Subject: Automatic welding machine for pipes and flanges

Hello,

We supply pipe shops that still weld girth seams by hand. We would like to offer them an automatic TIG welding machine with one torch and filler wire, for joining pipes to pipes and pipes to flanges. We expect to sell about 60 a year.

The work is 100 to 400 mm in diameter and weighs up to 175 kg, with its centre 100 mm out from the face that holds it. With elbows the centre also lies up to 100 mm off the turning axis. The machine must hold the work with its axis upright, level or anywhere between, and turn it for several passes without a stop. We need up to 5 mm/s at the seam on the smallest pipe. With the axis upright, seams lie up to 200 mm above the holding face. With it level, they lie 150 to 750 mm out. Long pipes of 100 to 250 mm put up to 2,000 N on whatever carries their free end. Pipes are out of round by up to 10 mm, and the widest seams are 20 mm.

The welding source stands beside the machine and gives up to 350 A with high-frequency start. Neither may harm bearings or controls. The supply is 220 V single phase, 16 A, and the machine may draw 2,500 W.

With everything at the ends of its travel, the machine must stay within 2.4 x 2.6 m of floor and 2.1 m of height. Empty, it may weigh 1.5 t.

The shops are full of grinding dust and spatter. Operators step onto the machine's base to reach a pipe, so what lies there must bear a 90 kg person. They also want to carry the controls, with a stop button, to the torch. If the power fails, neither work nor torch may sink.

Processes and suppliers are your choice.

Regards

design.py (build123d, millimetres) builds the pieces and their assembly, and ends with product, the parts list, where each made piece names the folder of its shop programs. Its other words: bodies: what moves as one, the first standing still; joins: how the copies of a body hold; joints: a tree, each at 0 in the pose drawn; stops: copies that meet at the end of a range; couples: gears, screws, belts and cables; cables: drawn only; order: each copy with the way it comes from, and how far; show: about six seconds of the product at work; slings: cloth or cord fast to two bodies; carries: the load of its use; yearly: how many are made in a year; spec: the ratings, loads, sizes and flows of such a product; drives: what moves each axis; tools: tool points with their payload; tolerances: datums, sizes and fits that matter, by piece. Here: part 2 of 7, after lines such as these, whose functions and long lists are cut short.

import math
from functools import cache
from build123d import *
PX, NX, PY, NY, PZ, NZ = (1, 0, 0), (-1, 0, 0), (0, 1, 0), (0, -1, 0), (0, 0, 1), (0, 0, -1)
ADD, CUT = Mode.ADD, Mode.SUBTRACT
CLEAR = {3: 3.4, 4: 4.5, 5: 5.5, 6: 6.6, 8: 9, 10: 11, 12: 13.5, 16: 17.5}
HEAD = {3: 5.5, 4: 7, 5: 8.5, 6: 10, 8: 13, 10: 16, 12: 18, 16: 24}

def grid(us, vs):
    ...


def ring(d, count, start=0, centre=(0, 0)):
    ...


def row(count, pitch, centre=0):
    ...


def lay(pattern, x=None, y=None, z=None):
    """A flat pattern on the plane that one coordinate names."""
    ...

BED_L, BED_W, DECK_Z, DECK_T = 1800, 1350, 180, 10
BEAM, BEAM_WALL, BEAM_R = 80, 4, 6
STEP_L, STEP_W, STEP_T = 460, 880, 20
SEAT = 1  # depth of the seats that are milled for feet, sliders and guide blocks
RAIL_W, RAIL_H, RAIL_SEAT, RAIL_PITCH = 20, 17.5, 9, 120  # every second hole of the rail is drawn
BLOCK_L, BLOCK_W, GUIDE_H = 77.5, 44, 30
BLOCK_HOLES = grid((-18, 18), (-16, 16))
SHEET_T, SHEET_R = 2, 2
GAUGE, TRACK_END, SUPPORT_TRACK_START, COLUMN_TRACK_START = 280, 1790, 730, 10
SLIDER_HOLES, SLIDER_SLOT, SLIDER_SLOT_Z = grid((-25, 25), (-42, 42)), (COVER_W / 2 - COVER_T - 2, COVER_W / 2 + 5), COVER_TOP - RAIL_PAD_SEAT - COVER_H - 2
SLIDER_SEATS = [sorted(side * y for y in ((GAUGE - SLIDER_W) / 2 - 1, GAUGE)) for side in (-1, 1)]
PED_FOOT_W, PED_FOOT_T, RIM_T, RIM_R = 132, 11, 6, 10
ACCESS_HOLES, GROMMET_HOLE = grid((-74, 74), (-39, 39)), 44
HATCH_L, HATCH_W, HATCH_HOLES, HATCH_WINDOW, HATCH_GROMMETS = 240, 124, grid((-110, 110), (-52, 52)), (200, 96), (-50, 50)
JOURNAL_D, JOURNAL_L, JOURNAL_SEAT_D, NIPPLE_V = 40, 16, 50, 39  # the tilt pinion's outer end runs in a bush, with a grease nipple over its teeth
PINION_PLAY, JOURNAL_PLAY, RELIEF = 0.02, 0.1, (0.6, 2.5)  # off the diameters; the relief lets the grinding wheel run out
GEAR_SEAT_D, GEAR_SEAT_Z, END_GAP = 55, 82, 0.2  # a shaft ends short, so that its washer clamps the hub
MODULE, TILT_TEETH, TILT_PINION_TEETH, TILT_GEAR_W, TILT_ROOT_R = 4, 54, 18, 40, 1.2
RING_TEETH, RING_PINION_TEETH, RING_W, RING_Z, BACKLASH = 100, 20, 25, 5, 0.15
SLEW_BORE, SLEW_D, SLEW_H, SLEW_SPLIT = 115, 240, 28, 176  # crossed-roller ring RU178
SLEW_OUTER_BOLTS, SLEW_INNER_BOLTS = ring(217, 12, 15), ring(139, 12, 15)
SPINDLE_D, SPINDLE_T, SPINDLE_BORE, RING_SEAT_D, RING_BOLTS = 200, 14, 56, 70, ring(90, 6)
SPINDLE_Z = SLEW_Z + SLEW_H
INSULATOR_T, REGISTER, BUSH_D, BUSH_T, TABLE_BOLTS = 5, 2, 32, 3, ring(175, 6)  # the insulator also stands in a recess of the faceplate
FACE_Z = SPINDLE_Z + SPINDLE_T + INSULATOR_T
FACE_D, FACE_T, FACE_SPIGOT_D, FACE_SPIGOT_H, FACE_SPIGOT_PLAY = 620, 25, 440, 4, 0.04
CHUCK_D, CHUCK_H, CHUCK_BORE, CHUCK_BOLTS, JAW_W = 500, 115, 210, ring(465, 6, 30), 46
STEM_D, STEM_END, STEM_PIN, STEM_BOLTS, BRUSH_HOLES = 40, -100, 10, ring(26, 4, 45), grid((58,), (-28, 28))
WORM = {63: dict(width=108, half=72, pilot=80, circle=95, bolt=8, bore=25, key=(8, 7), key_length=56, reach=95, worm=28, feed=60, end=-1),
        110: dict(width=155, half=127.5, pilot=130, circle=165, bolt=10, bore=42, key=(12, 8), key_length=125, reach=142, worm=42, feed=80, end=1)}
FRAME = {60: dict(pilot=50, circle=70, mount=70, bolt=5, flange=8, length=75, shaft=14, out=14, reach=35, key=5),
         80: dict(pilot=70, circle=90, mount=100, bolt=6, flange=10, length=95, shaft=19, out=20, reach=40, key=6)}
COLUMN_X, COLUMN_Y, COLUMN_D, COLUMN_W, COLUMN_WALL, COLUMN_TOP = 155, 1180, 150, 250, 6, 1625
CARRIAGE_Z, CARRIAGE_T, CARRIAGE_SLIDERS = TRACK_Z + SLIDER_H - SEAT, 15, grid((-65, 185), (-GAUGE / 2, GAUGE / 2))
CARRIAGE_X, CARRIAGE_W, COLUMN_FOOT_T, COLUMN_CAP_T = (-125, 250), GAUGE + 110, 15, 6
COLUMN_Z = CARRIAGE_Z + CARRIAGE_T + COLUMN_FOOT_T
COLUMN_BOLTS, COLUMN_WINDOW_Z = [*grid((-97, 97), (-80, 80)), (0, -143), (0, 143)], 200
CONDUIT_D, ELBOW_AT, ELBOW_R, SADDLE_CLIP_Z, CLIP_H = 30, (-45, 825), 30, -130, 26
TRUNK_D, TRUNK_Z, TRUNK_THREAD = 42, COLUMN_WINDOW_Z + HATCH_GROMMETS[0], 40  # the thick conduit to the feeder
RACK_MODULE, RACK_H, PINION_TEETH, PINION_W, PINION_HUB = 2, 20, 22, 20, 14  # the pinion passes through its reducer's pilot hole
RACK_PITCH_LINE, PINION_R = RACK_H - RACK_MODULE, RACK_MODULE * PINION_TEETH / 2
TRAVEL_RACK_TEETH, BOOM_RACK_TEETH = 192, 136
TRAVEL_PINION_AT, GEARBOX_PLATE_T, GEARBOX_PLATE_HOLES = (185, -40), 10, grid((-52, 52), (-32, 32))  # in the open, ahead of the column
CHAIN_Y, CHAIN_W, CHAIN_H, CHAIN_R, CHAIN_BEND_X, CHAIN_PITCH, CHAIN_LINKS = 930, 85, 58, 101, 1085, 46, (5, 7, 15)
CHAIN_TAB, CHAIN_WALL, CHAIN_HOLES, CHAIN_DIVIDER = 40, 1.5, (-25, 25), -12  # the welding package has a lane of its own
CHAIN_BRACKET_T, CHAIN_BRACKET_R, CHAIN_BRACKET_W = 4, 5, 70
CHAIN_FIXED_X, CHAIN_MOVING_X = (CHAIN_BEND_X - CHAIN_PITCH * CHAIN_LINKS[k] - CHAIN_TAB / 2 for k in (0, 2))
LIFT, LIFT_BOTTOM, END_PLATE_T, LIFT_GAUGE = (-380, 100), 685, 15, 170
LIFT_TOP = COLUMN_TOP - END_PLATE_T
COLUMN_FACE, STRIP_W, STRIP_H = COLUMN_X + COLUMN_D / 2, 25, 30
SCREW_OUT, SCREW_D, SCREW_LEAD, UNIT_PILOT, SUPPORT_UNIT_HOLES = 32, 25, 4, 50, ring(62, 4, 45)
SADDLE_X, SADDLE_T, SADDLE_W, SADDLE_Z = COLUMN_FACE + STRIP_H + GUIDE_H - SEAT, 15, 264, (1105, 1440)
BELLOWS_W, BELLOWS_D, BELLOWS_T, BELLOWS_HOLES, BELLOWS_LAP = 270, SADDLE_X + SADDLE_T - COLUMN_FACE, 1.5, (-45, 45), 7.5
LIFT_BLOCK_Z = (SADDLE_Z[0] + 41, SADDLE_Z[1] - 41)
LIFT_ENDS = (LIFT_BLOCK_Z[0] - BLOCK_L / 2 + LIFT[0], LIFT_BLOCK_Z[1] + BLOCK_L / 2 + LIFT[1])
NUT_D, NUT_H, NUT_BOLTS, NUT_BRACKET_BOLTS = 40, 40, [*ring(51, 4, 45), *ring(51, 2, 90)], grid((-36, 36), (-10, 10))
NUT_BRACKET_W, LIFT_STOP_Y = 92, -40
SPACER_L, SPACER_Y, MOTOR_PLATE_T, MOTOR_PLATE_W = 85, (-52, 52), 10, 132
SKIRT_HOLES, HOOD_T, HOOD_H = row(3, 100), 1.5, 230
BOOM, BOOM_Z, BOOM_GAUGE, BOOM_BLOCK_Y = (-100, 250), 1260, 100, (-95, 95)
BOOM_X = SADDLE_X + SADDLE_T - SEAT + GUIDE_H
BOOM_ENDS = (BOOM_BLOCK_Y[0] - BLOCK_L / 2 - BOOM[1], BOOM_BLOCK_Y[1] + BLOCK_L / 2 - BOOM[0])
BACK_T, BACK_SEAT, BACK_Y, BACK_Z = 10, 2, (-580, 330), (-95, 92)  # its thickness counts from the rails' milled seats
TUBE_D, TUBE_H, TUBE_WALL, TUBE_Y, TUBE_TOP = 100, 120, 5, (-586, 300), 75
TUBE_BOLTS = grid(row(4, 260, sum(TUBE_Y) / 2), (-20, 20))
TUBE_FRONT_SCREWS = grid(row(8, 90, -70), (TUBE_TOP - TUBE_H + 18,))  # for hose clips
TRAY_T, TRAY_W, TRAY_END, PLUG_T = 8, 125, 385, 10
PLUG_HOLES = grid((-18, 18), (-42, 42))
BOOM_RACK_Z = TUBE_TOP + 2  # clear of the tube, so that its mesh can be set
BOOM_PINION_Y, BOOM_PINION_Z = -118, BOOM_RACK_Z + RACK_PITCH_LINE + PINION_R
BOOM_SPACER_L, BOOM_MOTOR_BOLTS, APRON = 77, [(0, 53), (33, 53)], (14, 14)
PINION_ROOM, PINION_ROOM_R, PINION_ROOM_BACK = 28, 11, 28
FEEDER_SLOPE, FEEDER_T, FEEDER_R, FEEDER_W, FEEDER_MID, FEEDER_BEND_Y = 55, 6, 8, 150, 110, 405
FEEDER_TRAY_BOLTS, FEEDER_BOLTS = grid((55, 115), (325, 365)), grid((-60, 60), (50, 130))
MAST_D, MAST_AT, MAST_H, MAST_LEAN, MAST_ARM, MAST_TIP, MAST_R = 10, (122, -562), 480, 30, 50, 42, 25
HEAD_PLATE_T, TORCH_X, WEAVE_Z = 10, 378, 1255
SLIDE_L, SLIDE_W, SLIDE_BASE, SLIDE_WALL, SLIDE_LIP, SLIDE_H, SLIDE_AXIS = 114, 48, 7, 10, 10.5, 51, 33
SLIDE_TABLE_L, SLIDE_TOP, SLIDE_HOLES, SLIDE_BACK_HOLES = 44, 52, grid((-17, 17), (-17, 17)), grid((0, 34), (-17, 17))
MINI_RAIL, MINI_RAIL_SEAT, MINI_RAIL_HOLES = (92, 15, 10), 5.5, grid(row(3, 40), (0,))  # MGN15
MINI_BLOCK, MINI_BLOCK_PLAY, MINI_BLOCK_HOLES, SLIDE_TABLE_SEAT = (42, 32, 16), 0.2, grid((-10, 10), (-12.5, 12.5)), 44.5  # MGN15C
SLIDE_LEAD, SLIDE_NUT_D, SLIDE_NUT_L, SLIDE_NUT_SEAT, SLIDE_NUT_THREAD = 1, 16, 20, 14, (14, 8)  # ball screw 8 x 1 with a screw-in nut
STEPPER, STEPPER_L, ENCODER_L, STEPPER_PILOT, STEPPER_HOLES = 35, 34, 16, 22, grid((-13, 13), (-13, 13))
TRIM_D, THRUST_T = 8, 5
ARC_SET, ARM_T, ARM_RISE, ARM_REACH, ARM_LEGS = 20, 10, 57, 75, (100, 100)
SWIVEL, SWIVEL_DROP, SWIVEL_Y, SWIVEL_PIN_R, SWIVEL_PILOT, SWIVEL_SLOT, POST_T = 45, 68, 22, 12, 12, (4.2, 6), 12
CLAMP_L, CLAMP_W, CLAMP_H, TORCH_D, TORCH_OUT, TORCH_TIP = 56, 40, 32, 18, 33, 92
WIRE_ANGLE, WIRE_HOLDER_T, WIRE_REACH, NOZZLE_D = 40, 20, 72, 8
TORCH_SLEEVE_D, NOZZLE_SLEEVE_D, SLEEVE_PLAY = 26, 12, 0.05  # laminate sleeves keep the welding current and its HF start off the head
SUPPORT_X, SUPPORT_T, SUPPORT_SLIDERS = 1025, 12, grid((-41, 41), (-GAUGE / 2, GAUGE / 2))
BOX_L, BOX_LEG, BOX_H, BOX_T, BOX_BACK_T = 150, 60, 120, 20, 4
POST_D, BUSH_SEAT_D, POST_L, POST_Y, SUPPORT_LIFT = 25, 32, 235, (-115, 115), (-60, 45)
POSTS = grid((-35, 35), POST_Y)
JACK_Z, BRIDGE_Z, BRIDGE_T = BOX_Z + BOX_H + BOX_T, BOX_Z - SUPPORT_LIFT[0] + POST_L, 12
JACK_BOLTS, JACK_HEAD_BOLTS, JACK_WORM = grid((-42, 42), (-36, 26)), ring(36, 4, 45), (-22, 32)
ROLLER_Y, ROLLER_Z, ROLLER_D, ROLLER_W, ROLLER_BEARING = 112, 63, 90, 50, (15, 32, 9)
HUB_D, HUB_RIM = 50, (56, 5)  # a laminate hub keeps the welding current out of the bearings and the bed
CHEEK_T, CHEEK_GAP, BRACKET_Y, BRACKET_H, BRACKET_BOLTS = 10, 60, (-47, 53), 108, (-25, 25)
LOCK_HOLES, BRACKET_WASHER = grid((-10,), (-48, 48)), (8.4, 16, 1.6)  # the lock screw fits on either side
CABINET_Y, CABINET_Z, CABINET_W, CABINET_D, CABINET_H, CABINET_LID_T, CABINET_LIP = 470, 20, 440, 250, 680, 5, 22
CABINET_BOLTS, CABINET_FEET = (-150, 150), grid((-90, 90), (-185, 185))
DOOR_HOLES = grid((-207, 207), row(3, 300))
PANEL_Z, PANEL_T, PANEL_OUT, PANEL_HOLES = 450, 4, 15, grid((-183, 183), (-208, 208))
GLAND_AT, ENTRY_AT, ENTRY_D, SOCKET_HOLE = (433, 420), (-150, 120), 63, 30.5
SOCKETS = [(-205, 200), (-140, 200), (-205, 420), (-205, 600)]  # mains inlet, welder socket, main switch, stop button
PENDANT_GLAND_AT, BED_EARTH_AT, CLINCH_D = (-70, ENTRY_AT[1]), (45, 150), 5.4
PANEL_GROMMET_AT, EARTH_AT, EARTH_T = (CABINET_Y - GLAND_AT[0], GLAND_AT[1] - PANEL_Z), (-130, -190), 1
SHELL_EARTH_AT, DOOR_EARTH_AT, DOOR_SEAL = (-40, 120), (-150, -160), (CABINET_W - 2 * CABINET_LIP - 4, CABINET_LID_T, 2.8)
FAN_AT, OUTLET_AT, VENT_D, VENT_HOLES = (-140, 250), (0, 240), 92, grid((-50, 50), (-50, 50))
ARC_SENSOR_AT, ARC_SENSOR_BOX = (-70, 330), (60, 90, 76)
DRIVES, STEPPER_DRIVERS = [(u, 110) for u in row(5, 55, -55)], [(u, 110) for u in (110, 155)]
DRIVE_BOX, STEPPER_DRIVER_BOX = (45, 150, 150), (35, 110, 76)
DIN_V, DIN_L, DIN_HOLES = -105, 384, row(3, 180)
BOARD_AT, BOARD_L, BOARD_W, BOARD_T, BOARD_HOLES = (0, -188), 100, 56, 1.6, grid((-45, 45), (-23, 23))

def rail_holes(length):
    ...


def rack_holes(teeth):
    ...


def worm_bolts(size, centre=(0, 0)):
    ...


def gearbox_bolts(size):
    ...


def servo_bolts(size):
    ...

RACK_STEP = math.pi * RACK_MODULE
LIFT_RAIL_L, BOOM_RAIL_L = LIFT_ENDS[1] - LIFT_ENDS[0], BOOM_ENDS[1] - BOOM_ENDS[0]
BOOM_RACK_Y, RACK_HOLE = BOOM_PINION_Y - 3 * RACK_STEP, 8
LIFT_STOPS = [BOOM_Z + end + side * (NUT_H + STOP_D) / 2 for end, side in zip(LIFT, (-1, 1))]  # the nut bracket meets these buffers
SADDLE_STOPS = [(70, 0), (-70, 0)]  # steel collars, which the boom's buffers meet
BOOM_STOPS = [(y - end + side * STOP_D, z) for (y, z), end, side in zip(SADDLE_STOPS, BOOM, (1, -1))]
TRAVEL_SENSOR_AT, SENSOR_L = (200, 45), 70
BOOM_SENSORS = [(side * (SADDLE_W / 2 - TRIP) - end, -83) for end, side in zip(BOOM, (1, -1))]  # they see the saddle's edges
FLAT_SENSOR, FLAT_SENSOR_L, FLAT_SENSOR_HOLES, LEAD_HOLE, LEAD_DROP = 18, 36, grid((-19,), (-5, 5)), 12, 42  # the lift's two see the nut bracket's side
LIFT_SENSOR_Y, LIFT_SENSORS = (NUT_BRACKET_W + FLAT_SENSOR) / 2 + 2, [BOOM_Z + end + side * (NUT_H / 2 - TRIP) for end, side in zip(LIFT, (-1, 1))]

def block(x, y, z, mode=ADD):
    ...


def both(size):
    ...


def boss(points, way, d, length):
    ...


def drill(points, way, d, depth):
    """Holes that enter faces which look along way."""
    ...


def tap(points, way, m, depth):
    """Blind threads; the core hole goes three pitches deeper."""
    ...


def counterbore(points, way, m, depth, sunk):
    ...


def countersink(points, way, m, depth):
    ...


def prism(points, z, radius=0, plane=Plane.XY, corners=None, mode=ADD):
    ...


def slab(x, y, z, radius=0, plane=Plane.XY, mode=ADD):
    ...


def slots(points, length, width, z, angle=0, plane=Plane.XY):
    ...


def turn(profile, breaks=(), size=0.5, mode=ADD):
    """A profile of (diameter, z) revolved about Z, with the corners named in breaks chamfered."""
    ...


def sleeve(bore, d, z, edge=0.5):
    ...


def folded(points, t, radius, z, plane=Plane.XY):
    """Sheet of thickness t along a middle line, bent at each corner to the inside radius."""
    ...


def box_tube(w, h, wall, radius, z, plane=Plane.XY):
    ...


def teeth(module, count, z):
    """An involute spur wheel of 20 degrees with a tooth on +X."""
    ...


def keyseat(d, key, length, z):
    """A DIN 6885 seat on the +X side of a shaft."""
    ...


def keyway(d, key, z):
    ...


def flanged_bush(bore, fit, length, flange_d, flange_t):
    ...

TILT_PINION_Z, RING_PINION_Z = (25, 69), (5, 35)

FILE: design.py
def pinion_shaft(size, count, z, journal=0):
    """Its shoulder bears on the worm reducer's hollow shaft, which lies below z = 0."""
    w = WORM[size]
    with BuildPart() as p:
        d, end = w["bore"] - PINION_PLAY, END_GAP - w["width"]
        turn([(0, end), (d, end), (d, 0), (w["bore"] + 10, 0), (w["bore"] + 10, z[0]), (0, z[0])], (1,), 1)
        teeth(MODULE, count, z)
        if journal:
            turn([(0, z[1]), (journal, z[1]), (journal, z[1] + JOURNAL_L), (0, z[1] + JOURNAL_L)], (2,), 1)
            for seat, a, b in ((d, -RELIEF[1], 0), (journal, z[1], z[1] + RELIEF[1])):
                turn([(seat - RELIEF[0], a), (seat + 1, a), (seat + 1, b), (seat - RELIEF[0], b)], mode=CUT)
        keyseat(w["bore"], w["key"], w["key_length"], -w["width"] / 2)
        tap([(0, 0, end)], NZ, 10, 23)
    return p.part


@cache
def make_tilt_pinion():
    return pinion_shaft(110, TILT_PINION_TEETH, TILT_PINION_Z, JOURNAL_D - JOURNAL_PLAY)


@cache
def make_chuck_pinion():
    return pinion_shaft(63, RING_PINION_TEETH, RING_PINION_Z)


GUARD_T = 6


@cache
def make_shaft_guard():
    with BuildPart() as p:
        turn([(64, 0), (115, 0), (115, GUARD_T), (76, GUARD_T), (76, 50), (0, 50), (0, 45), (64, 45)], (2, 4), 1.5)
        drill(lay(worm_bolts(63), z=GUARD_T), PZ, CLEAR[8], GUARD_T)
    return p.part


@cache
def make_spindle():
    with BuildPart() as p:
        shoulder, fit, seat = RING_Z + RING_W - SPINDLE_Z, SLEW_BORE - 0.02, RING_SEAT_D - 0.02
        turn([(SPINDLE_BORE, shoulder - 15), (seat, shoulder - 15), (seat, shoulder), (110, shoulder), (110, -SLEW_H), (fit, -SLEW_H), (fit, 0), (160, 0), (160, 2),
              (SPINDLE_D, 2), (SPINDLE_D, SPINDLE_T), (SPINDLE_BORE, SPINDLE_T)], (1, 3, 5, 9, 10, 11), 1)
        counterbore(lay(SLEW_INNER_BOLTS, z=SPINDLE_T), PZ, 8, SPINDLE_T, 8)
        drill(lay(TABLE_BOLTS, z=SPINDLE_T), PZ, 10, SPINDLE_T)
        tap(lay(RING_BOLTS, z=shoulder), NZ, 10, 20)
    return p.part


@cache
def make_ring_gear():
    with BuildPart() as p:
        teeth(MODULE, RING_TEETH, (0, RING_W))
        drill([(0, 0, RING_W)], PZ, RING_SEAT_D, RING_W)
        drill(lay(RING_BOLTS, z=RING_W), PZ, CLEAR[10], RING_W)
        drill(lay(ring(250, 6, 30), z=RING_W), PZ, 95, RING_W)
    return p.part


@cache
def make_insulator():
    """Its spigot centres it in the spindle, and its rim centres the faceplate."""
    with BuildPart() as p:
        spigot, rim, bore, top = SPINDLE_BORE - 0.03, SPINDLE_D - 0.15, STEM_D + 1, INSULATOR_T + REGISTER
        turn([(bore, -10), (spigot, -10), (spigot, 0), (rim, 0), (rim, top), (bore, top)], (1, 4, 5))
        drill(lay(TABLE_BOLTS, z=top), PZ, CLEAR[10], top)
    return p.part


@cache
def make_insulating_bush():
    with BuildPart() as p:
        end = REGISTER + 0.5 - FACE_T
        turn([(10.5, end), (14.9, end), (14.9, 0), (BUSH_D, 0), (BUSH_D, BUSH_T), (10.5, BUSH_T)], (1, 4))
    return p.part


@cache
def make_faceplate():
    """The chuck's seat and the recess, where the stem bears, stay bare of paint for the welding current. Eyes in the chuck's holes lift the cradle."""
    with BuildPart() as p:
        seat, spigot = FACE_T - FACE_SPIGOT_H, FACE_SPIGOT_D - FACE_SPIGOT_PLAY
        turn([(0, 0), (FACE_D, 0), (FACE_D, seat), (spigot, seat), (spigot, FACE_T), (0, FACE_T)])  # spigot for the K11-500 recess, finished to the chuck's measured size
        for k, at in enumerate(ring(FACE_D, 6, 15)):
            slots([at], 50, 22, (0, FACE_T), 15 + 60 * k)
        drill(lay(TABLE_BOLTS, z=FACE_T), PZ, 15, FACE_T)
        drill(lay(CHUCK_BOLTS, z=seat), PZ, 16, seat)
        drill([(0, 0, 0)], NZ, SPINDLE_D, REGISTER)
        drill([(0, 0, FACE_T)], PZ, STEM_PIN, FACE_T)  # spigot and recess are both centred on this hole
        drill(lay(STEM_BOLTS, z=FACE_T), PZ, CLEAR[6], FACE_T)
    return p.part


@cache
def make_collector_stem():
    with BuildPart() as p:
        end, pin = STEM_END - FACE_Z - REGISTER, STEM_PIN - 0.02
        turn([(0, end), (STEM_D, end), (STEM_D, 0), (pin, 0), (pin, 8), (0, 8)], (1, 4), 1)
        tap(lay(STEM_BOLTS, z=0), PZ, 6, 14)
    return p.part


# The carriage and column

CARRIAGE_HOLES = [(x + u, y + v) for x, y in CARRIAGE_SLIDERS for u, v in SLIDER_HOLES]
CARRIAGE_CHAIN_HOLES = [(CHAIN_MOVING_X - COLUMN_X + u, -160) for u in (-20, 20)]


def slider_seats(length):
    for span in SLIDER_SEATS:
        block(length, span, (0, SEAT), CUT)


@cache
def make_carriage_plate():
    with BuildPart() as p:
        slab(CARRIAGE_X, both(CARRIAGE_W), (0, CARRIAGE_T), 8)
        slider_seats(CARRIAGE_X)
        countersink(lay(CARRIAGE_HOLES, z=CARRIAGE_T), PZ, 6, CARRIAGE_T)
        drill(lay(COLUMN_BOLTS + [TRAVEL_SENSOR_AT], z=CARRIAGE_T), PZ, 12, CARRIAGE_T)
        drill(lay(CARRIAGE_CHAIN_HOLES, z=CARRIAGE_T), PZ, 6, CARRIAGE_T)
        x, y = TRAVEL_PINION_AT
        drill([(x, y, CARRIAGE_T)], PZ, 86, CARRIAGE_T)
        drill([(x + u, y + v, CARRIAGE_T) for u, v in GEARBOX_PLATE_HOLES], PZ, 7.5, CARRIAGE_T)  # play to set the mesh
    return p.part


def gearbox_seat(t):
    drill([(0, 0, t)], PZ, FRAME[60]["pilot"], t)
    drill(lay(gearbox_bolts(60), z=t), PZ, FRAME[60]["bolt"], t)


@cache
def make_gearbox_plate():
    with BuildPart() as p:
        slab(both(124), both(90), (0, GEARBOX_PLATE_T), 5)
        gearbox_seat(GEARBOX_PLATE_T)
        drill(lay(GEARBOX_PLATE_HOLES, z=GEARBOX_PLATE_T), PZ, 6, GEARBOX_PLATE_T)
    return p.part


@cache
def make_rack_pinion():
    with BuildPart() as p:
        top, bore = PINION_W + PINION_HUB, FRAME[60]["out"]
        teeth(RACK_MODULE, PINION_TEETH, (0, PINION_W))
        turn([(0, PINION_W), (32, PINION_W), (32, top), (0, top)], (2,))
        turn([(0, 0), (bore, 0), (bore, top - 0.5), (bore + 1, top), (0, top)], mode=CUT)
        keyway(bore, (5, 5), (0, top))
        drill([(16, 0, top - PINION_HUB / 2)], PX, 5, 16 - bore / 2)
    return p.part


def rack(count, hole):
    """Along X, teeth toward +Y, with a tooth's middle at each end."""
    with BuildPart() as p:
        slope, gap, points = math.tan(math.radians(20)), RACK_STEP / 4 + BACKLASH / 2, []
        for x in row(count, RACK_STEP):
            wide, narrow, root = gap + RACK_MODULE * slope, gap - 1.25 * RACK_MODULE * slope, RACK_PITCH_LINE - 1.25 * RACK_MODULE
            points += [(x - wide, RACK_H), (x - narrow, root), (x + narrow, root), (x + wide, RACK_H)]
        end = count * RACK_STEP / 2
        prism([(end, RACK_H), (end, 0), (-end, 0), (-end, RACK_H), *points], (0, RACK_H))
        drill([(x, RACK_HOLE, RACK_H) for x in rack_holes(count)], PZ, hole, RACK_H)
    return p.part


@cache
def make_travel_rack():
    return rack(TRAVEL_RACK_TEETH, CLEAR[5])


@cache
def make_boom_rack():
    return rack(BOOM_RACK_TEETH, 5)


CHAIN_SHELF_Z = DECK_Z + 2 * CHAIN_R - CARRIAGE_Z - CARRIAGE_T
CHAIN_WEB_Y, CHAIN_SHELF_Y = -188, CHAIN_Y - COLUMN_Y
CHAIN_SHELF_HOLES = [(0, CHAIN_SHELF_Y + y) for y in CHAIN_HOLES]
CHAIN_BRACKET_LINE = [(-140, CHAIN_BRACKET_T / 2), (CHAIN_WEB_Y, CHAIN_BRACKET_T / 2), (CHAIN_WEB_Y, CHAIN_SHELF_Z - CHAIN_BRACKET_T / 2), (CHAIN_SHELF_Y - CHAIN_W / 2, CHAIN_SHELF_Z - CHAIN_BRACKET_T / 2)]


@cache
def make_chain_bracket():
    with BuildPart() as p:
        folded(CHAIN_BRACKET_LINE, CHAIN_BRACKET_T, CHAIN_BRACKET_R, both(CHAIN_BRACKET_W), Plane.YZ)
        drill([(x + COLUMN_X - CHAIN_MOVING_X, y, CHAIN_BRACKET_T) for x, y in CARRIAGE_CHAIN_HOLES], PZ, CLEAR[6], CHAIN_BRACKET_T)
        drill(lay(CHAIN_SHELF_HOLES, z=CHAIN_SHELF_Z), PZ, CLEAR[6], CHAIN_BRACKET_T)
    return p.part


@cache
def make_column_foot():
    with BuildPart() as p:
        slab(both(230), both(320), (0, COLUMN_FOOT_T), 8)
        slab(both(130), both(220), (0, COLUMN_FOOT_T), 10, mode=CUT)
        drill(lay(COLUMN_BOLTS, z=COLUMN_FOOT_T), PZ, CLEAR[12], COLUMN_FOOT_T)
    return p.part


COLUMN_L, COLUMN_R = COLUMN_TOP - COLUMN_CAP_T - COLUMN_Z, 12


@cache
def make_column():
    with BuildPart() as p:
        box_tube(COLUMN_D, COLUMN_W, COLUMN_WALL, COLUMN_R, (0, COLUMN_L))
        slab(both(HATCH_WINDOW[1]), [COLUMN_WINDOW_Z + z for z in both(HATCH_WINDOW[0])], (0, COLUMN_W / 2), 12, Plane.XZ, CUT)
        drill([(v, -COLUMN_W / 2, COLUMN_WINDOW_Z + u) for u, v in HATCH_HOLES], NY, 5, COLUMN_WALL)
        drill([(v, COLUMN_W / 2, COLUMN_WINDOW_Z + u) for u, v in HATCH_HOLES], PY, CLEAR[5], COLUMN_WALL)  # for the mill's clamping screws, then vents
        drill([(ELBOW_AT[0], COLUMN_W / 2, ELBOW_AT[1])], PY, 25, COLUMN_WALL)
        drill([(0, COLUMN_W / 2, TRUNK_Z)], PY, TRUNK_THREAD + 0.5, COLUMN_WALL)
        drill([(COLUMN_D / 2, LIFT_STOP_Y, z - COLUMN_Z) for z in LIFT_STOPS], PX, 6, COLUMN_WALL)
        for z in LIFT_SENSORS:
            drill([(COLUMN_D / 2, LIFT_SENSOR_Y + v, z - COLUMN_Z + u) for u, v in FLAT_SENSOR_HOLES], PX, 3, COLUMN_WALL)
            drill([(COLUMN_D / 2, LIFT_SENSOR_Y, z - COLUMN_Z - LEAD_DROP)], PX, LEAD_HOLE, COLUMN_WALL)
    return p.part


@cache
def make_column_cap():
    with BuildPart() as p:
        slab(both(COLUMN_D), both(COLUMN_W), (0, COLUMN_CAP_T), COLUMN_R)
    return p.part


STRIP_L, STRIP_MID, LIFT_RAIL_MID = LIFT_TOP - LIFT_BOTTOM, (LIFT_TOP + LIFT_BOTTOM) / 2, sum(LIFT_ENDS) / 2


@cache
def make_guide_strip():
    with BuildPart() as p:
        block(both(STRIP_L), both(STRIP_W), (0, STRIP_H))
        tap([(LIFT_RAIL_MID - STRIP_MID + x, 0, STRIP_H) for x in rail_holes(LIFT_RAIL_L)], PZ, 5, 10)
        for end, way in ((-1, NX), (1, PX)):
            tap([(end * STRIP_L / 2, 0, STRIP_H / 2)], way, 10, 18)
    return p.part


# The lift

END_PLATE_BOLTS = [(STRIP_H / 2 - SCREW_OUT, y) for y in both(LIFT_GAUGE)]


@cache
def make_lift_end_plate():
    with BuildPart() as p:
        slab((0.5 - SCREW_OUT, BELLOWS_D - SCREW_OUT), both(BELLOWS_W), (0, END_PLATE_T), 2)
        drill([(0, 0, END_PLATE_T)], PZ, UNIT_PILOT, END_PLATE_T)  # pilot of an FK17 or FF17 support unit
        drill(lay(SUPPORT_UNIT_HOLES, z=END_PLATE_T), PZ, 6, END_PLATE_T)
        drill(lay(END_PLATE_BOLTS, z=END_PLATE_T), PZ, CLEAR[10], END_PLATE_T)
        drill([(0, y, END_PLATE_T) for y in SPACER_Y], PZ, 8, END_PLATE_T)
        tap([(BELLOWS_D - SCREW_OUT, y, END_PLATE_T / 2) for y in BELLOWS_HOLES], PX, 4, 9)
    return p.part


@cache
def make_motor_spacer():
    with BuildPart() as p:
        boss([(0, 0, 0)], PZ, 20, SPACER_L)
        drill([(0, 0, SPACER_L)], PZ, CLEAR[8], SPACER_L)
    return p.part


HOOD_HOLES = (-18, 14)


@cache
def make_lift_motor_plate():
    with BuildPart() as p:
        slab((1 - SCREW_OUT, 34), both(MOTOR_PLATE_W), (0, MOTOR_PLATE_T), 4)
        drill([(0, 0, MOTOR_PLATE_T)], PZ, FRAME[60]["pilot"], MOTOR_PLATE_T)
        drill(lay(servo_bolts(60), z=MOTOR_PLATE_T), PZ, 5, MOTOR_PLATE_T)
        drill([(0, y, MOTOR_PLATE_T) for y in SPACER_Y], PZ, CLEAR[8], MOTOR_PLATE_T)
        for side, way in ((-1, NY), (1, PY)):
            tap([(x, side * MOTOR_PLATE_W / 2, MOTOR_PLATE_T / 2) for x in HOOD_HOLES], way, 4, 10)
    return p.part


HOOD_Y, HOOD_Z = (MOTOR_PLATE_W + HOOD_T) / 2 + 0.1, (45 - HOOD_H, 45)
HOOD_LINE = [(2 - SCREW_OUT, -HOOD_Y), (38, -HOOD_Y), (38, HOOD_Y), (2 - SCREW_OUT, HOOD_Y)]


@cache
def make_motor_hood():
    with BuildPart() as p:
        folded(HOOD_LINE, HOOD_T, SHEET_R, HOOD_Z)
        drill([(x, HOOD_Y + HOOD_T, MOTOR_PLATE_T / 2) for x in HOOD_HOLES], PY, CLEAR[4], 2 * (HOOD_Y + HOOD_T))
    return p.part


LIFT_BLOCKS = grid(both(LIFT_GAUGE), [z - BOOM_Z for z in LIFT_BLOCK_Z])
BOOM_BLOCKS = grid(BOOM_BLOCK_Y, both(BOOM_GAUGE))
SADDLE_LIFT_HOLES = [(y + v, z + u) for y, z in LIFT_BLOCKS for u, v in BLOCK_HOLES]
SADDLE_BOOM_HOLES = [(y + u, z + v) for y, z in BOOM_BLOCKS for u, v in BLOCK_HOLES]
SADDLE_SPAN = tuple(z - BOOM_Z for z in SADDLE_Z)
SADDLE_BELLOWS_HOLES = grid(BELLOWS_HOLES, (SADDLE_SPAN[0] + BELLOWS_LAP, SADDLE_SPAN[1] - BELLOWS_LAP))
SKIRT_SCREWS = [*SKIRT_HOLES, SADDLE_CLIP_Z]
SADDLE_BACK_SEATS = [(SADDLE_SPAN[0], LIFT_BLOCKS[0][1] + 41), (LIFT_BLOCKS[1][1] - 41, SADDLE_SPAN[1])]
SADDLE_FRONT_SEATS = [(z - BLOCK_W / 2, z + BLOCK_W / 2 + 1) for z in both(BOOM_GAUGE)]  # the blocks rest on the lower shoulders


@cache
def make_saddle():
    with BuildPart() as p:
        block(both(SADDLE_W), SADDLE_SPAN, (0, SADDLE_T))
        for spans, z in ((SADDLE_BACK_SEATS, 0), (SADDLE_FRONT_SEATS, SADDLE_T - SEAT)):
            for span in spans:
                block(both(SADDLE_W), span, (z, z + SEAT), CUT)
        drill(lay(SADDLE_STOPS, z=SADDLE_T), PZ, 6, SADDLE_T)
        countersink(lay(SADDLE_LIFT_HOLES, z=SADDLE_T), PZ, 5, SADDLE_T)
        drill(lay(SADDLE_BOOM_HOLES, z=SADDLE_T), PZ, CLEAR[5], SADDLE_T)
        drill(lay(NUT_BRACKET_BOLTS, z=SADDLE_T), PZ, CLEAR[8], SADDLE_T)
        drill([(BOOM_PINION_Y + u, BOOM_PINION_Z + v, SADDLE_T) for u, v in BOOM_MOTOR_BOLTS], PZ, 6, SADDLE_T)
        for side, way in ((-1, NX), (1, PX)):
            tap([(side * SADDLE_W / 2, v, SADDLE_T / 2) for v in SKIRT_SCREWS], way, 5, 11)
        drill(lay(SADDLE_BELLOWS_HOLES, z=SADDLE_T), PZ, 4, SADDLE_T)
    return p.part


SKIRT_T = (BELLOWS_W - SADDLE_W) / 2


@cache
def make_saddle_skirt():
    with BuildPart() as p:
        slab((SADDLE_T + 2 - BELLOWS_D, SADDLE_T), SADDLE_SPAN, (0, SKIRT_T), 1)
        drill([(SADDLE_T / 2, v, SKIRT_T) for v in SKIRT_SCREWS], PZ, CLEAR[5], SKIRT_T)
    return p.part


NUT_FACE = SADDLE_X - COLUMN_FACE - SCREW_OUT


@cache
def make_nut_bracket():
    with BuildPart() as p:
        block(both(2 * NUT_FACE), both(NUT_BRACKET_W), both(NUT_H))
        drill([(0, 0, NUT_H / 2)], PZ, NUT_D, NUT_H)  # barrel of an SFU2504 nut
        tap(lay(NUT_BOLTS, z=-NUT_H / 2), NZ, 6, 15)
        tap(lay(NUT_BRACKET_BOLTS, x=NUT_FACE), PX, 8, 17)
    return p.part


# The boom

BOOM_RAIL_HOLES = grid([sum(BOOM_ENDS) / 2 + y for y in rail_holes(BOOM_RAIL_L)], both(BOOM_GAUGE))
BOOM_RACK_HOLES = [(BOOM_RACK_Y + y, BOOM_RACK_Z + RACK_HOLE) for y in rack_holes(BOOM_RACK_TEETH)]
BACK_SEATS = [(z - RAIL_W / 2 - 2, z + RAIL_W / 2) for z in both(BOOM_GAUGE)]  # the boom hangs on the upper shoulders


@cache
def make_boom_back_plate():
    with BuildPart() as p:
        t = BACK_T + BACK_SEAT
        slab(BACK_Y, BACK_Z, (-BACK_SEAT, BACK_T), 3)
        for span in BACK_SEATS:
            block(BACK_Y, span, (-BACK_SEAT, 0), CUT)
        drill(lay(BOOM_RAIL_HOLES, z=BACK_T), PZ, 5, t)
        drill(lay(BOOM_STOPS, z=BACK_T), PZ, 6, t)
        drill(lay(BOOM_SENSORS, z=BACK_T), PZ, 12, t)
        drill(lay(TUBE_BOLTS + BOOM_RACK_HOLES, z=BACK_T), PZ, CLEAR[5], t)
    return p.part


TUBE_L, TUBE_R = TUBE_Y[1] - TUBE_Y[0], 8
TUBE_MID = (BACK_T + TUBE_D / 2, sum(TUBE_Y) / 2, TUBE_TOP - TUBE_H / 2)


@cache
def make_boom_tube():
    with BuildPart() as p:
        box_tube(TUBE_D, TUBE_H, TUBE_WALL, TUBE_R, both(TUBE_L), Plane.XZ)
        drill([(-TUBE_D / 2, y - TUBE_MID[1], z - TUBE_MID[2]) for y, z in TUBE_BOLTS], NX, 5, TUBE_WALL)
        drill([(TUBE_D / 2, y - TUBE_MID[1], z - TUBE_MID[2]) for y, z in TUBE_FRONT_SCREWS], PX, 4, TUBE_WALL)
    return p.part


@cache
def make_boom_plug():
    with BuildPart() as p:
        slab(both(TUBE_D - 2 * TUBE_WALL), both(TUBE_H - 2 * TUBE_WALL), (0, PLUG_T), 5)
        drill(lay(PLUG_HOLES, z=PLUG_T), PZ, 6, PLUG_T)
    return p.part


@cache
def make_boom_tray():
    with BuildPart() as p:
        slab((BACK_T + 1, BACK_T + TRAY_W), (TUBE_Y[0], TRAY_END), (0, TRAY_T), 5)
        drill([(*MAST_AT, TRAY_T)], PZ, CLEAR[MAST_D], TRAY_T)
        drill(lay(FEEDER_TRAY_BOLTS, z=TRAY_T), PZ, 6, TRAY_T)
    return p.part


@cache
def make_boom_motor_spacer():
    """Carries the boom's motor plate, and guards the pinion down to the rack; its aprons close the gap beside the rack."""
    with BuildPart() as p:
        block((-42, 45), (-18, 63), (0, BOOM_SPACER_L))
        block((-42, 45), (-18 - APRON[1], -18), (BOOM_SPACER_L - APRON[0], BOOM_SPACER_L))
        slab(both(2 * PINION_ROOM), (PINION_ROOM_BACK, 2 * BOOM_SPACER_L), (-PINION_ROOM, 18 + APRON[1]), PINION_ROOM_R, Plane.XZ, CUT)
        drill(lay(BOOM_MOTOR_BOLTS, z=BOOM_SPACER_L), PZ, CLEAR[6], BOOM_SPACER_L)
    return p.part


@cache
def make_boom_motor_plate():
    with BuildPart() as p:
        slab((-42, 45), (-41, 63), (0, GEARBOX_PLATE_T), 6)
        gearbox_seat(GEARBOX_PLATE_T)
        drill(lay(BOOM_MOTOR_BOLTS, z=GEARBOX_PLATE_T), PZ, CLEAR[6], GEARBOX_PLATE_T)
    return p.part


SLOPE = Vector(0, math.cos(math.radians(FEEDER_SLOPE)), -math.sin(math.radians(FEEDER_SLOPE)))
FEEDER_BRACKET_LINE = [(-100, -FEEDER_T / 2), (0, -FEEDER_T / 2), (170 * SLOPE.Y, 170 * SLOPE.Z - FEEDER_T / 2)]
FEEDER_SEAT = Pos(0, 0, -FEEDER_T / 2) * Rot(-FEEDER_SLOPE, 0, 0) * Pos(0, 0, FEEDER_T / 2)


@cache
def make_feeder_bracket():
    with BuildPart() as p:
        folded(FEEDER_BRACKET_LINE, FEEDER_T, FEEDER_R, both(FEEDER_W), Plane.YZ)
        drill([(x - FEEDER_MID, y - FEEDER_BEND_Y, 0) for x, y in FEEDER_TRAY_BOLTS], PZ, CLEAR[6], FEEDER_T)
        drill([(FEEDER_SEAT * Pos(u, v)).position for u, v in FEEDER_BOLTS], Plane(FEEDER_SEAT).z_dir, CLEAR[6], FEEDER_T)
    return p.part


MAST_KNEE = (MAST_ARM * math.sin(math.radians(MAST_LEAN)), MAST_H + MAST_ARM * math.cos(math.radians(MAST_LEAN)))
MAST_LINE = [(0, -12), (0, MAST_H), MAST_KNEE, (MAST_KNEE[0] + MAST_TIP, MAST_KNEE[1])]


@cache
def make_hose_mast():
    with BuildPart() as p:
        with BuildLine(Plane.YZ) as path:
            FilletPolyline(*MAST_LINE, radius=MAST_R)
        with BuildSketch(Plane.XY.offset(MAST_LINE[0][1])):
            Circle(MAST_D / 2)
        sweep(path=path.line)
    return p.part


# The torch head

HEAD_PLATE_WEAVE = (TORCH_X - BOOM_X - TUBE_MID[0], WEAVE_Z - BOOM_Z - TUBE_MID[2])


@cache
def make_head_plate():
    with BuildPart() as p:
        slab((-TUBE_D / 2 - 10, TUBE_D / 2), (-70, 70), (0, HEAD_PLATE_T), 5)
        countersink(lay(PLUG_HOLES, z=HEAD_PLATE_T), PZ, 6, HEAD_PLATE_T)
        drill([(HEAD_PLATE_WEAVE[0] + u, HEAD_PLATE_WEAVE[1] + v, HEAD_PLATE_T) for u, v in SLIDE_HOLES], PZ, 4, HEAD_PLATE_T)
    return p.part


@cache
def make_slide_frame():
    """The guide block slides on over the low lip; lip and wall stop the table."""
    with BuildPart() as p:
        end, inside = SLIDE_L / 2, both(SLIDE_L - 2 * SLIDE_WALL)
        block(both(SLIDE_L), both(SLIDE_W), (0, SLIDE_H))
        block((inside[0], end), both(SLIDE_W), (SLIDE_LIP, SLIDE_H), CUT)
        block(inside, both(SLIDE_W), (SLIDE_BASE, SLIDE_H), CUT)
        countersink(lay(SLIDE_HOLES, z=SLIDE_BASE), PZ, 4, SLIDE_BASE)
        drill(lay(SLIDE_BACK_HOLES, z=SLIDE_BASE), PZ, 4, SLIDE_BASE)
        drill(lay(MINI_RAIL_HOLES, z=SLIDE_BASE), PZ, 3, SLIDE_BASE)
        drill([(-end, 0, SLIDE_AXIS)], NX, STEPPER_PILOT, SLIDE_WALL)  # pilot of a size 14 stepper
        drill([(-end, y, SLIDE_AXIS + z) for y, z in STEPPER_HOLES], NX, 3, SLIDE_WALL)
    return p.part


@cache
def make_slide_table():
    with BuildPart() as p:
        end, seat = SLIDE_TABLE_L / 2, SLIDE_BASE + MINI_BLOCK[2]
        block(both(SLIDE_TABLE_L), both(SLIDE_W), (SLIDE_BASE + 0.5, SLIDE_TOP))
        block(both(SLIDE_TABLE_L), both(MINI_BLOCK[1] + MINI_BLOCK_PLAY), (0, seat), CUT)
        counterbore(lay(MINI_BLOCK_HOLES, z=SLIDE_TOP), PZ, 3, SLIDE_TOP - seat, SLIDE_TOP - SLIDE_TABLE_SEAT)
        drill([(-end, 0, SLIDE_AXIS)], NX, SLIDE_NUT_THREAD[0], SLIDE_TABLE_L)
        drill([(-end, 0, SLIDE_AXIS)], NX, SLIDE_NUT_D + 1, SLIDE_NUT_SEAT)
        tap(lay(SLIDE_HOLES, z=SLIDE_TOP), PZ, 4, 11)
    return p.part


@cache
def make_thrust_plate():
    """Takes the stepper's place on the hand-set slide, between the screw's collar and the knob."""
    with BuildPart() as p:
        slab(both(STEPPER + 1), both(STEPPER + 1), (0, THRUST_T), 3)
        drill([(0, 0, THRUST_T)], PZ, TRIM_D, THRUST_T)
        drill(lay(STEPPER_HOLES, z=THRUST_T), PZ, CLEAR[3], THRUST_T)
    return p.part


@cache
def make_trim_knob():
    with BuildPart() as p:
        turn([(0, 14), (6.5, 14), (6.5, 0), (22, 0), (22, 18), (0, 18)], (3, 4), 1)
        drill([(11, 0, 7)], PX, 4, 11)
    return p.part


ARM_HOLES = [(v, u - ARM_REACH) for u, v in SLIDE_BACK_HOLES]

@cache
def make_torch_arm():
    """An angle on the arc height slide, reaching out along -Y."""
    with BuildPart() as p:
        top, reach = ARM_RISE + ARM_T, ARM_LEGS[0]
        bottom = top - ARM_LEGS[1]
        prism([(0, bottom), (0, top), (-reach, top), (-reach, ARM_RISE), (-ARM_T, ARM_RISE), (-ARM_T, bottom)], both(SLIDE_W), plane=Plane.YZ)
        countersink(lay(SLIDE_HOLES, y=-ARM_T), NY, 4, ARM_T)
        drill(lay(ARM_HOLES, z=top), PZ, CLEAR[4], ARM_T)
    return p.part


POST_PAD = 8


@cache
def make_swivel_post():
    """Hangs under the trim slide."""
    with BuildPart() as p:
        back, bottom = SWIVEL_Y + POST_T, -SWIVEL_DROP - 22
        prism([(-SWIVEL_Y, 0), (back, 0), (back, bottom), (SWIVEL_Y, bottom), (SWIVEL_Y, -POST_PAD), (-SWIVEL_Y, -POST_PAD)], both(SLIDE_W), plane=Plane.YZ)
        drill(lay(SLIDE_HOLES, z=0), PZ, CLEAR[4], POST_PAD)
        drill([(0, back, -SWIVEL_DROP)], PY, CLEAR[6], POST_T)
        drill([(0, SWIVEL_Y, -SWIVEL_DROP)], NY, SWIVEL_PILOT, 4)
        with BuildSketch(Plane.XZ.offset(-SWIVEL_Y)):
            with BuildLine() as arc:
                CenterArc((0, -SWIVEL_DROP), SWIVEL_PIN_R, -90 - SWIVEL, 2 * SWIVEL)
            SlotArc(arc.edges()[0], SWIVEL_SLOT[0])
        extrude(amount=SWIVEL_SLOT[1], dir=PY, mode=CUT)
    return p.part


WIRE_HOLDER_HOLES = (-9, 9)


@cache
def make_torch_clamp():
    with BuildPart() as p:
        block(both(CLAMP_W), (-CLAMP_L, 0), both(CLAMP_H))
        drill([(0, -TORCH_OUT, CLAMP_H / 2)], PZ, TORCH_SLEEVE_D, CLAMP_H)
        drill([(-CLAMP_W / 2, -TORCH_OUT, 0)], NX, 5, CLAMP_W / 2)
        boss([(0, 0, 0)], PY, SWIVEL_PILOT - 0.05, 3)
        tap([(0, 3, 0)], PY, 6, 18)
        drill([(0, 0, -SWIVEL_PIN_R)], PY, 4, 8)
        drill([(0, -CLAMP_L, z) for z in WIRE_HOLDER_HOLES], NY, 4, CLAMP_L - TORCH_OUT)
    return p.part


@cache
def make_torch_sleeve():
    with BuildPart() as p:
        sleeve(TORCH_D, TORCH_SLEEVE_D - SLEEVE_PLAY, (-CLAMP_H / 2 - 12, CLAMP_H / 2 + 1))
    return p.part


@cache
def make_nozzle_sleeve():
    with BuildPart() as p:
        d, ends = NOZZLE_SLEEVE_D - SLEEVE_PLAY, [WIRE_REACH + z for z in both(24)]
        turn([(NOZZLE_D, ends[0]), (d, ends[0]), (d, ends[1]), (NOZZLE_D, ends[1])], (0, 1, 2))
    return p.part


WIRE_WAY = Vector(-math.cos(math.radians(WIRE_ANGLE)), math.sin(math.radians(WIRE_ANGLE)))
WIRE_TIP = Vector(CLAMP_L - TORCH_OUT - 5, -TORCH_TIP - 2)
WIRE_EYE = WIRE_TIP + WIRE_WAY * WIRE_REACH


@cache
def make_wire_holder():
    with BuildPart() as p:
        across = WIRE_WAY.rotate(Axis.Z, 90)
        eye = [WIRE_EYE + WIRE_WAY * a + across * b for a, b in ((10, -14), (10, 10), (-10, 10), (-10, -14))]
        points = [(0, -16), (0, 16), (-10, 16), (-10, -16), *[(v.X, v.Y) for v in eye]]
        prism(points, both(WIRE_HOLDER_T), 2, corners=(2, 3, 4, 5, 6, 7))
        drill([(-10, v, 0) for v in WIRE_HOLDER_HOLES], NX, CLEAR[4], 10)
        drill([WIRE_EYE + WIRE_WAY * 10], WIRE_WAY, NOZZLE_SLEEVE_D, 20)
        drill([WIRE_EYE + (0, 0, -WIRE_HOLDER_T / 2)], NZ, 4, WIRE_HOLDER_T / 2)
    return p.part


# The pipe support

SUPPORT_HOLES = [(x + u, y + v) for x, y in SUPPORT_SLIDERS for u, v in SLIDER_HOLES if y * v > 0]
BOX_W = 2 * POST_Y[1] + BOX_LEG


@cache
def make_support_base():
    with BuildPart() as p:
        slab(both(BOX_L + 20), both(GAUGE + 108), (0, SUPPORT_T), 5)
        slider_seats(both(BOX_L + 20))
        drill(lay(SUPPORT_HOLES, z=SUPPORT_T), PZ, CLEAR[6], SUPPORT_T)
        drill(lay(LOCK_HOLES, z=SUPPORT_T), PZ, 10, SUPPORT_T)
    return p.part


@cache
def make_support_leg():
    with BuildPart() as p:
        box_tube(BOX_L, BOX_LEG, BEAM_WALL, BEAM_R, (0, BOX_H))
    return p.part


@cache
def make_support_back():
    with BuildPart() as p:
        block(both(BOX_W - 2 * BOX_LEG), (0, BOX_H), (0, BOX_BACK_T))
    return p.part


@cache
def make_support_top():
    with BuildPart() as p:
        slab(both(BOX_L), both(BOX_W), (0, BOX_T), BEAM_R)
        drill(lay(POSTS, z=BOX_T), PZ, BUSH_SEAT_D, BOX_T)
        drill([(0, 0, BOX_T)], PZ, 34, BOX_T)
        drill(lay(JACK_BOLTS, z=BOX_T), PZ, 8, BOX_T)
    return p.part


@cache
def make_post_bush():
    return flanged_bush(POST_D + 0.25, BUSH_SEAT_D + 0.06, 40, 46, 5)  # four drilled posts need this much play


@cache
def make_support_post():
    with BuildPart() as p:
        turn([(0, 0), (POST_D, 0), (POST_D, POST_L), (0, POST_L)], (1, 2), 1)
        tap([(0, 0, POST_L)], PZ, 8, 17)
    return p.part


@cache
def make_support_bridge():
    with BuildPart() as p:
        slab(both(140), both(350), (0, BRIDGE_T), 6)
        countersink(lay(POSTS, z=BRIDGE_T), PZ, 8, BRIDGE_T)
        countersink(lay(JACK_HEAD_BOLTS, z=BRIDGE_T), PZ, 6, BRIDGE_T)
        slots([(0, -101), (0, 101)], 132, CLEAR[8], (0, BRIDGE_T), 90)  # the roller brackets shift to suit pipes of 100 to 275
    return p.part


@cache
def make_roller_cheek():
    with BuildPart() as p:
        inner, outer = BRACKET_Y
        prism([(inner, 0), (outer, 0), (outer, BRACKET_H), (outer - 28, BRACKET_H), (inner, 45)], (0, CHEEK_T), 8, corners=(2, 3, 4))
        drill([(0, ROLLER_Z, CHEEK_T)], PZ, ROLLER_BEARING[0], CHEEK_T)
    return p.part


@cache
def make_roller_sole():
    with BuildPart() as p:
        block(both(CHEEK_GAP), (BRACKET_Y[0], BRACKET_Y[1] - RIM_T), (0, BRIDGE_T))
        drill([(0, y, BRIDGE_T) for y in BRACKET_BOLTS], PZ, 8, BRIDGE_T)
    return p.part


@cache
def make_roller_back():
    with BuildPart() as p:
        block(both(CHEEK_GAP), (0, BRACKET_H - 6), (0, RIM_T))
    return p.part


@cache
def make_roller():
    with BuildPart() as p:
        end = ROLLER_W / 2
        turn([(HUB_D, -end), (ROLLER_D, -end), (ROLLER_D, end), (HUB_RIM[0] + 1, end), (HUB_RIM[0] + 1, end - HUB_RIM[1]), (HUB_D, end - HUB_RIM[1])], (1, 2, 5), 1)
    return p.part


@cache
def make_roller_hub():
    with BuildPart() as p:
        end, fit, seat, floor = ROLLER_W / 2, HUB_D + 0.08, ROLLER_BEARING[1] - 0.04, ROLLER_W / 2 - ROLLER_BEARING[2]
        turn([(seat, -end), (fit, -end), (fit, end - HUB_RIM[1]), (HUB_RIM[0], end - HUB_RIM[1]), (HUB_RIM[0], end), (seat, end), (seat, floor), (27, floor), (27, -floor), (seat, -floor)], (0, 1, 5), 1)
    return p.part


AXLE_L = CHEEK_GAP + 2 * CHEEK_T


@cache
def make_roller_axle():
    with BuildPart() as p:
        d, end = ROLLER_BEARING[0] - 0.02, AXLE_L / 2
        groove = end + 0.2
        turn([(0, -end - 4), (22, -end - 4), (22, -end), (d, -end), (d, groove), (12, groove), (12, groove + 1.35), (d, groove + 1.35), (d, end + 5), (0, end + 5)], (1, 8))
    return p.part


@cache
def make_roller_spacer():
    with BuildPart() as p:
        sleeve(15.1, 20, (0, (CHEEK_GAP - ROLLER_W) / 2 - 0.1), 0)
    return p.part


# The control cabinet

SHELL_X, SHELL_Y = (SHEET_T / 2 - CABINET_D, -SHEET_T / 2), (CABINET_W - SHEET_T) / 2
SHELL_LINE = [(SHELL_X[0], CABINET_LIP - SHELL_Y), (SHELL_X[0], -SHELL_Y), (SHELL_X[1], -SHELL_Y), (SHELL_X[1], SHELL_Y), (SHELL_X[0], SHELL_Y), (SHELL_X[0], SHELL_Y - CABINET_LIP)]


@cache
def make_cabinet_shell():
    with BuildPart() as p:
        folded(SHELL_LINE, SHEET_T, SHEET_R, (0, CABINET_H))
        drill([(0, y, DECK_Z + STEP_T / 2 - CABINET_Z) for y in CABINET_BOLTS], PX, CLEAR[8], SHEET_T)
        drill([(0, u, PANEL_Z - CABINET_Z + v) for u, v in PANEL_HOLES], PX, 8.7, SHEET_T)
        drill([(0, GLAND_AT[0] - CABINET_Y, GLAND_AT[1] - CABINET_Z)], PX, 20.5, SHEET_T)
        drill([(PENDANT_GLAND_AT[0], -CABINET_W / 2, PENDANT_GLAND_AT[1] - CABINET_Z)], NY, 20.5, SHEET_T)
        drill([(ENTRY_AT[0], CABINET_W / 2, ENTRY_AT[1] - CABINET_Z)], PY, ENTRY_D, CABINET_W)
        drill([(FAN_AT[0], CABINET_W / 2, FAN_AT[1] - CABINET_Z)], PY, VENT_D, SHEET_T)
        drill([(FAN_AT[0] + u, CABINET_W / 2, FAN_AT[1] - CABINET_Z + v) for u, v in VENT_HOLES], PY, CLEAR[4], SHEET_T)
        drill([(x, -CABINET_W / 2, z - CABINET_Z) for x, z in tab_holes([ARC_SENSOR_AT], ARC_SENSOR_BOX)], NY, CLINCH_D, SHEET_T)
        drill([(x, -CABINET_W / 2, z - CABINET_Z) for x, z in SOCKETS], NY, SOCKET_HOLE, SHEET_T)
        drill([(-CABINET_D, y, CABINET_H / 2 + z) for y, z in DOOR_HOLES], NX, CLINCH_D, SHEET_T)
    return p.part


def cabinet_lid():
    slab(both(CABINET_D - 2 * SHEET_T), both(CABINET_W - 2 * SHEET_T), (0, CABINET_LID_T), 3)


@cache
def make_cabinet_top():
    with BuildPart() as p:
        cabinet_lid()
    return p.part


@cache
def make_cabinet_bottom():
    with BuildPart() as p:
        cabinet_lid()
        drill(lay(CABINET_FEET, z=CABINET_LID_T), PZ, 8, CABINET_LID_T)
        drill([(*SHELL_EARTH_AT, CABINET_LID_T)], PZ, 4, CABINET_LID_T)
    return p.part


OUTLET_HOLES = [(OUTLET_AT[0] + u, OUTLET_AT[1] + v) for u, v in VENT_HOLES]


@cache
def make_cabinet_door():
    with BuildPart() as p:
        slab(both(CABINET_W - 4), both(CABINET_H), (0, SHEET_T), 4)
        drill(lay([*DOOR_HOLES, *OUTLET_HOLES, DOOR_EARTH_AT], z=SHEET_T), PZ, CLEAR[4], SHEET_T)
        drill([(*OUTLET_AT, SHEET_T)], PZ, VENT_D, SHEET_T)
    return p.part


@cache
def make_door_seal():
    with BuildPart() as p:
        block(both(DOOR_SEAL[0]), both(DOOR_SEAL[1]), (0, DOOR_SEAL[2]))
    return p.part


def tab_holes(places, size):
    return [(u, v + side * (size[1] / 2 + 7)) for u, v in places for side in (-1, 1)]


PANEL_M4 = tab_holes(DRIVES, DRIVE_BOX) + tab_holes(STEPPER_DRIVERS, STEPPER_DRIVER_BOX)
PANEL_DIN_HOLES = [(u, DIN_V) for u in DIN_HOLES]
PANEL_BOARD_HOLES = [(BOARD_AT[0] + u, BOARD_AT[1] + v) for u, v in BOARD_HOLES]


@cache
def make_mounting_panel():
    with BuildPart() as p:
        slab(both(390), both(440), (0, PANEL_T), 4)
        drill(lay(PANEL_HOLES, z=PANEL_T), PZ, CLEAR[6], PANEL_T)
        drill(lay(PANEL_M4 + PANEL_DIN_HOLES, z=PANEL_T), PZ, 4, PANEL_T)
        drill(lay(PANEL_BOARD_HOLES, z=PANEL_T), PZ, 4.2, PANEL_T)
        drill([(*PANEL_GROMMET_AT, PANEL_T)], PZ, GROMMET_HOLE, PANEL_T)
        drill([(*EARTH_AT, PANEL_T)], PZ, 4, PANEL_T)
    return p.part


@cache
def make_interface_board():
    with BuildPart() as p:
        block(both(BOARD_L), both(BOARD_W), (0, BOARD_T))
        drill(lay(BOARD_HOLES, z=BOARD_T), PZ, 3.2, BOARD_T)
    return p.part


# Standard parts


def hexagon(across, z, mode=ADD):
    prism(ring(across / math.cos(math.pi / 6), 6), z, mode=mode)


@cache
def make_screw(standard, m, length):
    with BuildPart() as p:
        shank = [(0, -length), (0.8 * m, -length), (m, 0.1 * m - length)]
        top, head = {
            "ISO4762": (m, [(m, 0), (HEAD[m], 0), (HEAD[m], 0.9 * m), (HEAD[m] - 0.2 * m, m)]),
            "ISO7380": (0.55 * m, [(m, 0), (1.75 * m, 0), (1.75 * m, 0.1 * m), (1.45 * m, 0.38 * m), (0.9 * m, 0.55 * m)]),
            "ISO10642": (0, [(m, -0.62 * m), (2.24 * m, 0)]),
            "ISO4026": (0, [(m, 0)]),
        }[standard]
        turn([*shank, *head, (0, top)])
        hexagon({"ISO4762": 0.8, "ISO4026": 0.5}.get(standard, 0.6) * m, (top - 0.45 * m, top), CUT)
    return p.part


@cache
def make_nut(m, across, height):
    with BuildPart() as p:
        hexagon(across, (0, height))
        drill([(0, 0, height)], PZ, m, height)
    return p.part


@cache
def make_dome_nut():
    with BuildPart() as p:
        hexagon(16, (0, 8))
        turn([(0, 8), (15.2, 8), (15.2, 12.5), (13, 16.3), (7.5, 19), (0, 20)])
        drill([(0, 0, 0)], NZ, MAST_D, 12)
    return p.part


@cache
def make_clinch_nut():
    with BuildPart() as p:
        turn([(4, -0.9), (CLINCH_D, -0.9), (CLINCH_D, 0), (7.9, 0), (7.9, 2), (4, 2)])
    return p.part


@cache
def make_pin(d, length):
    with BuildPart() as p:
        turn([(0, 0), (d, 0), (d, length), (0, length)], (1, 2), d / 10)
    return p.part
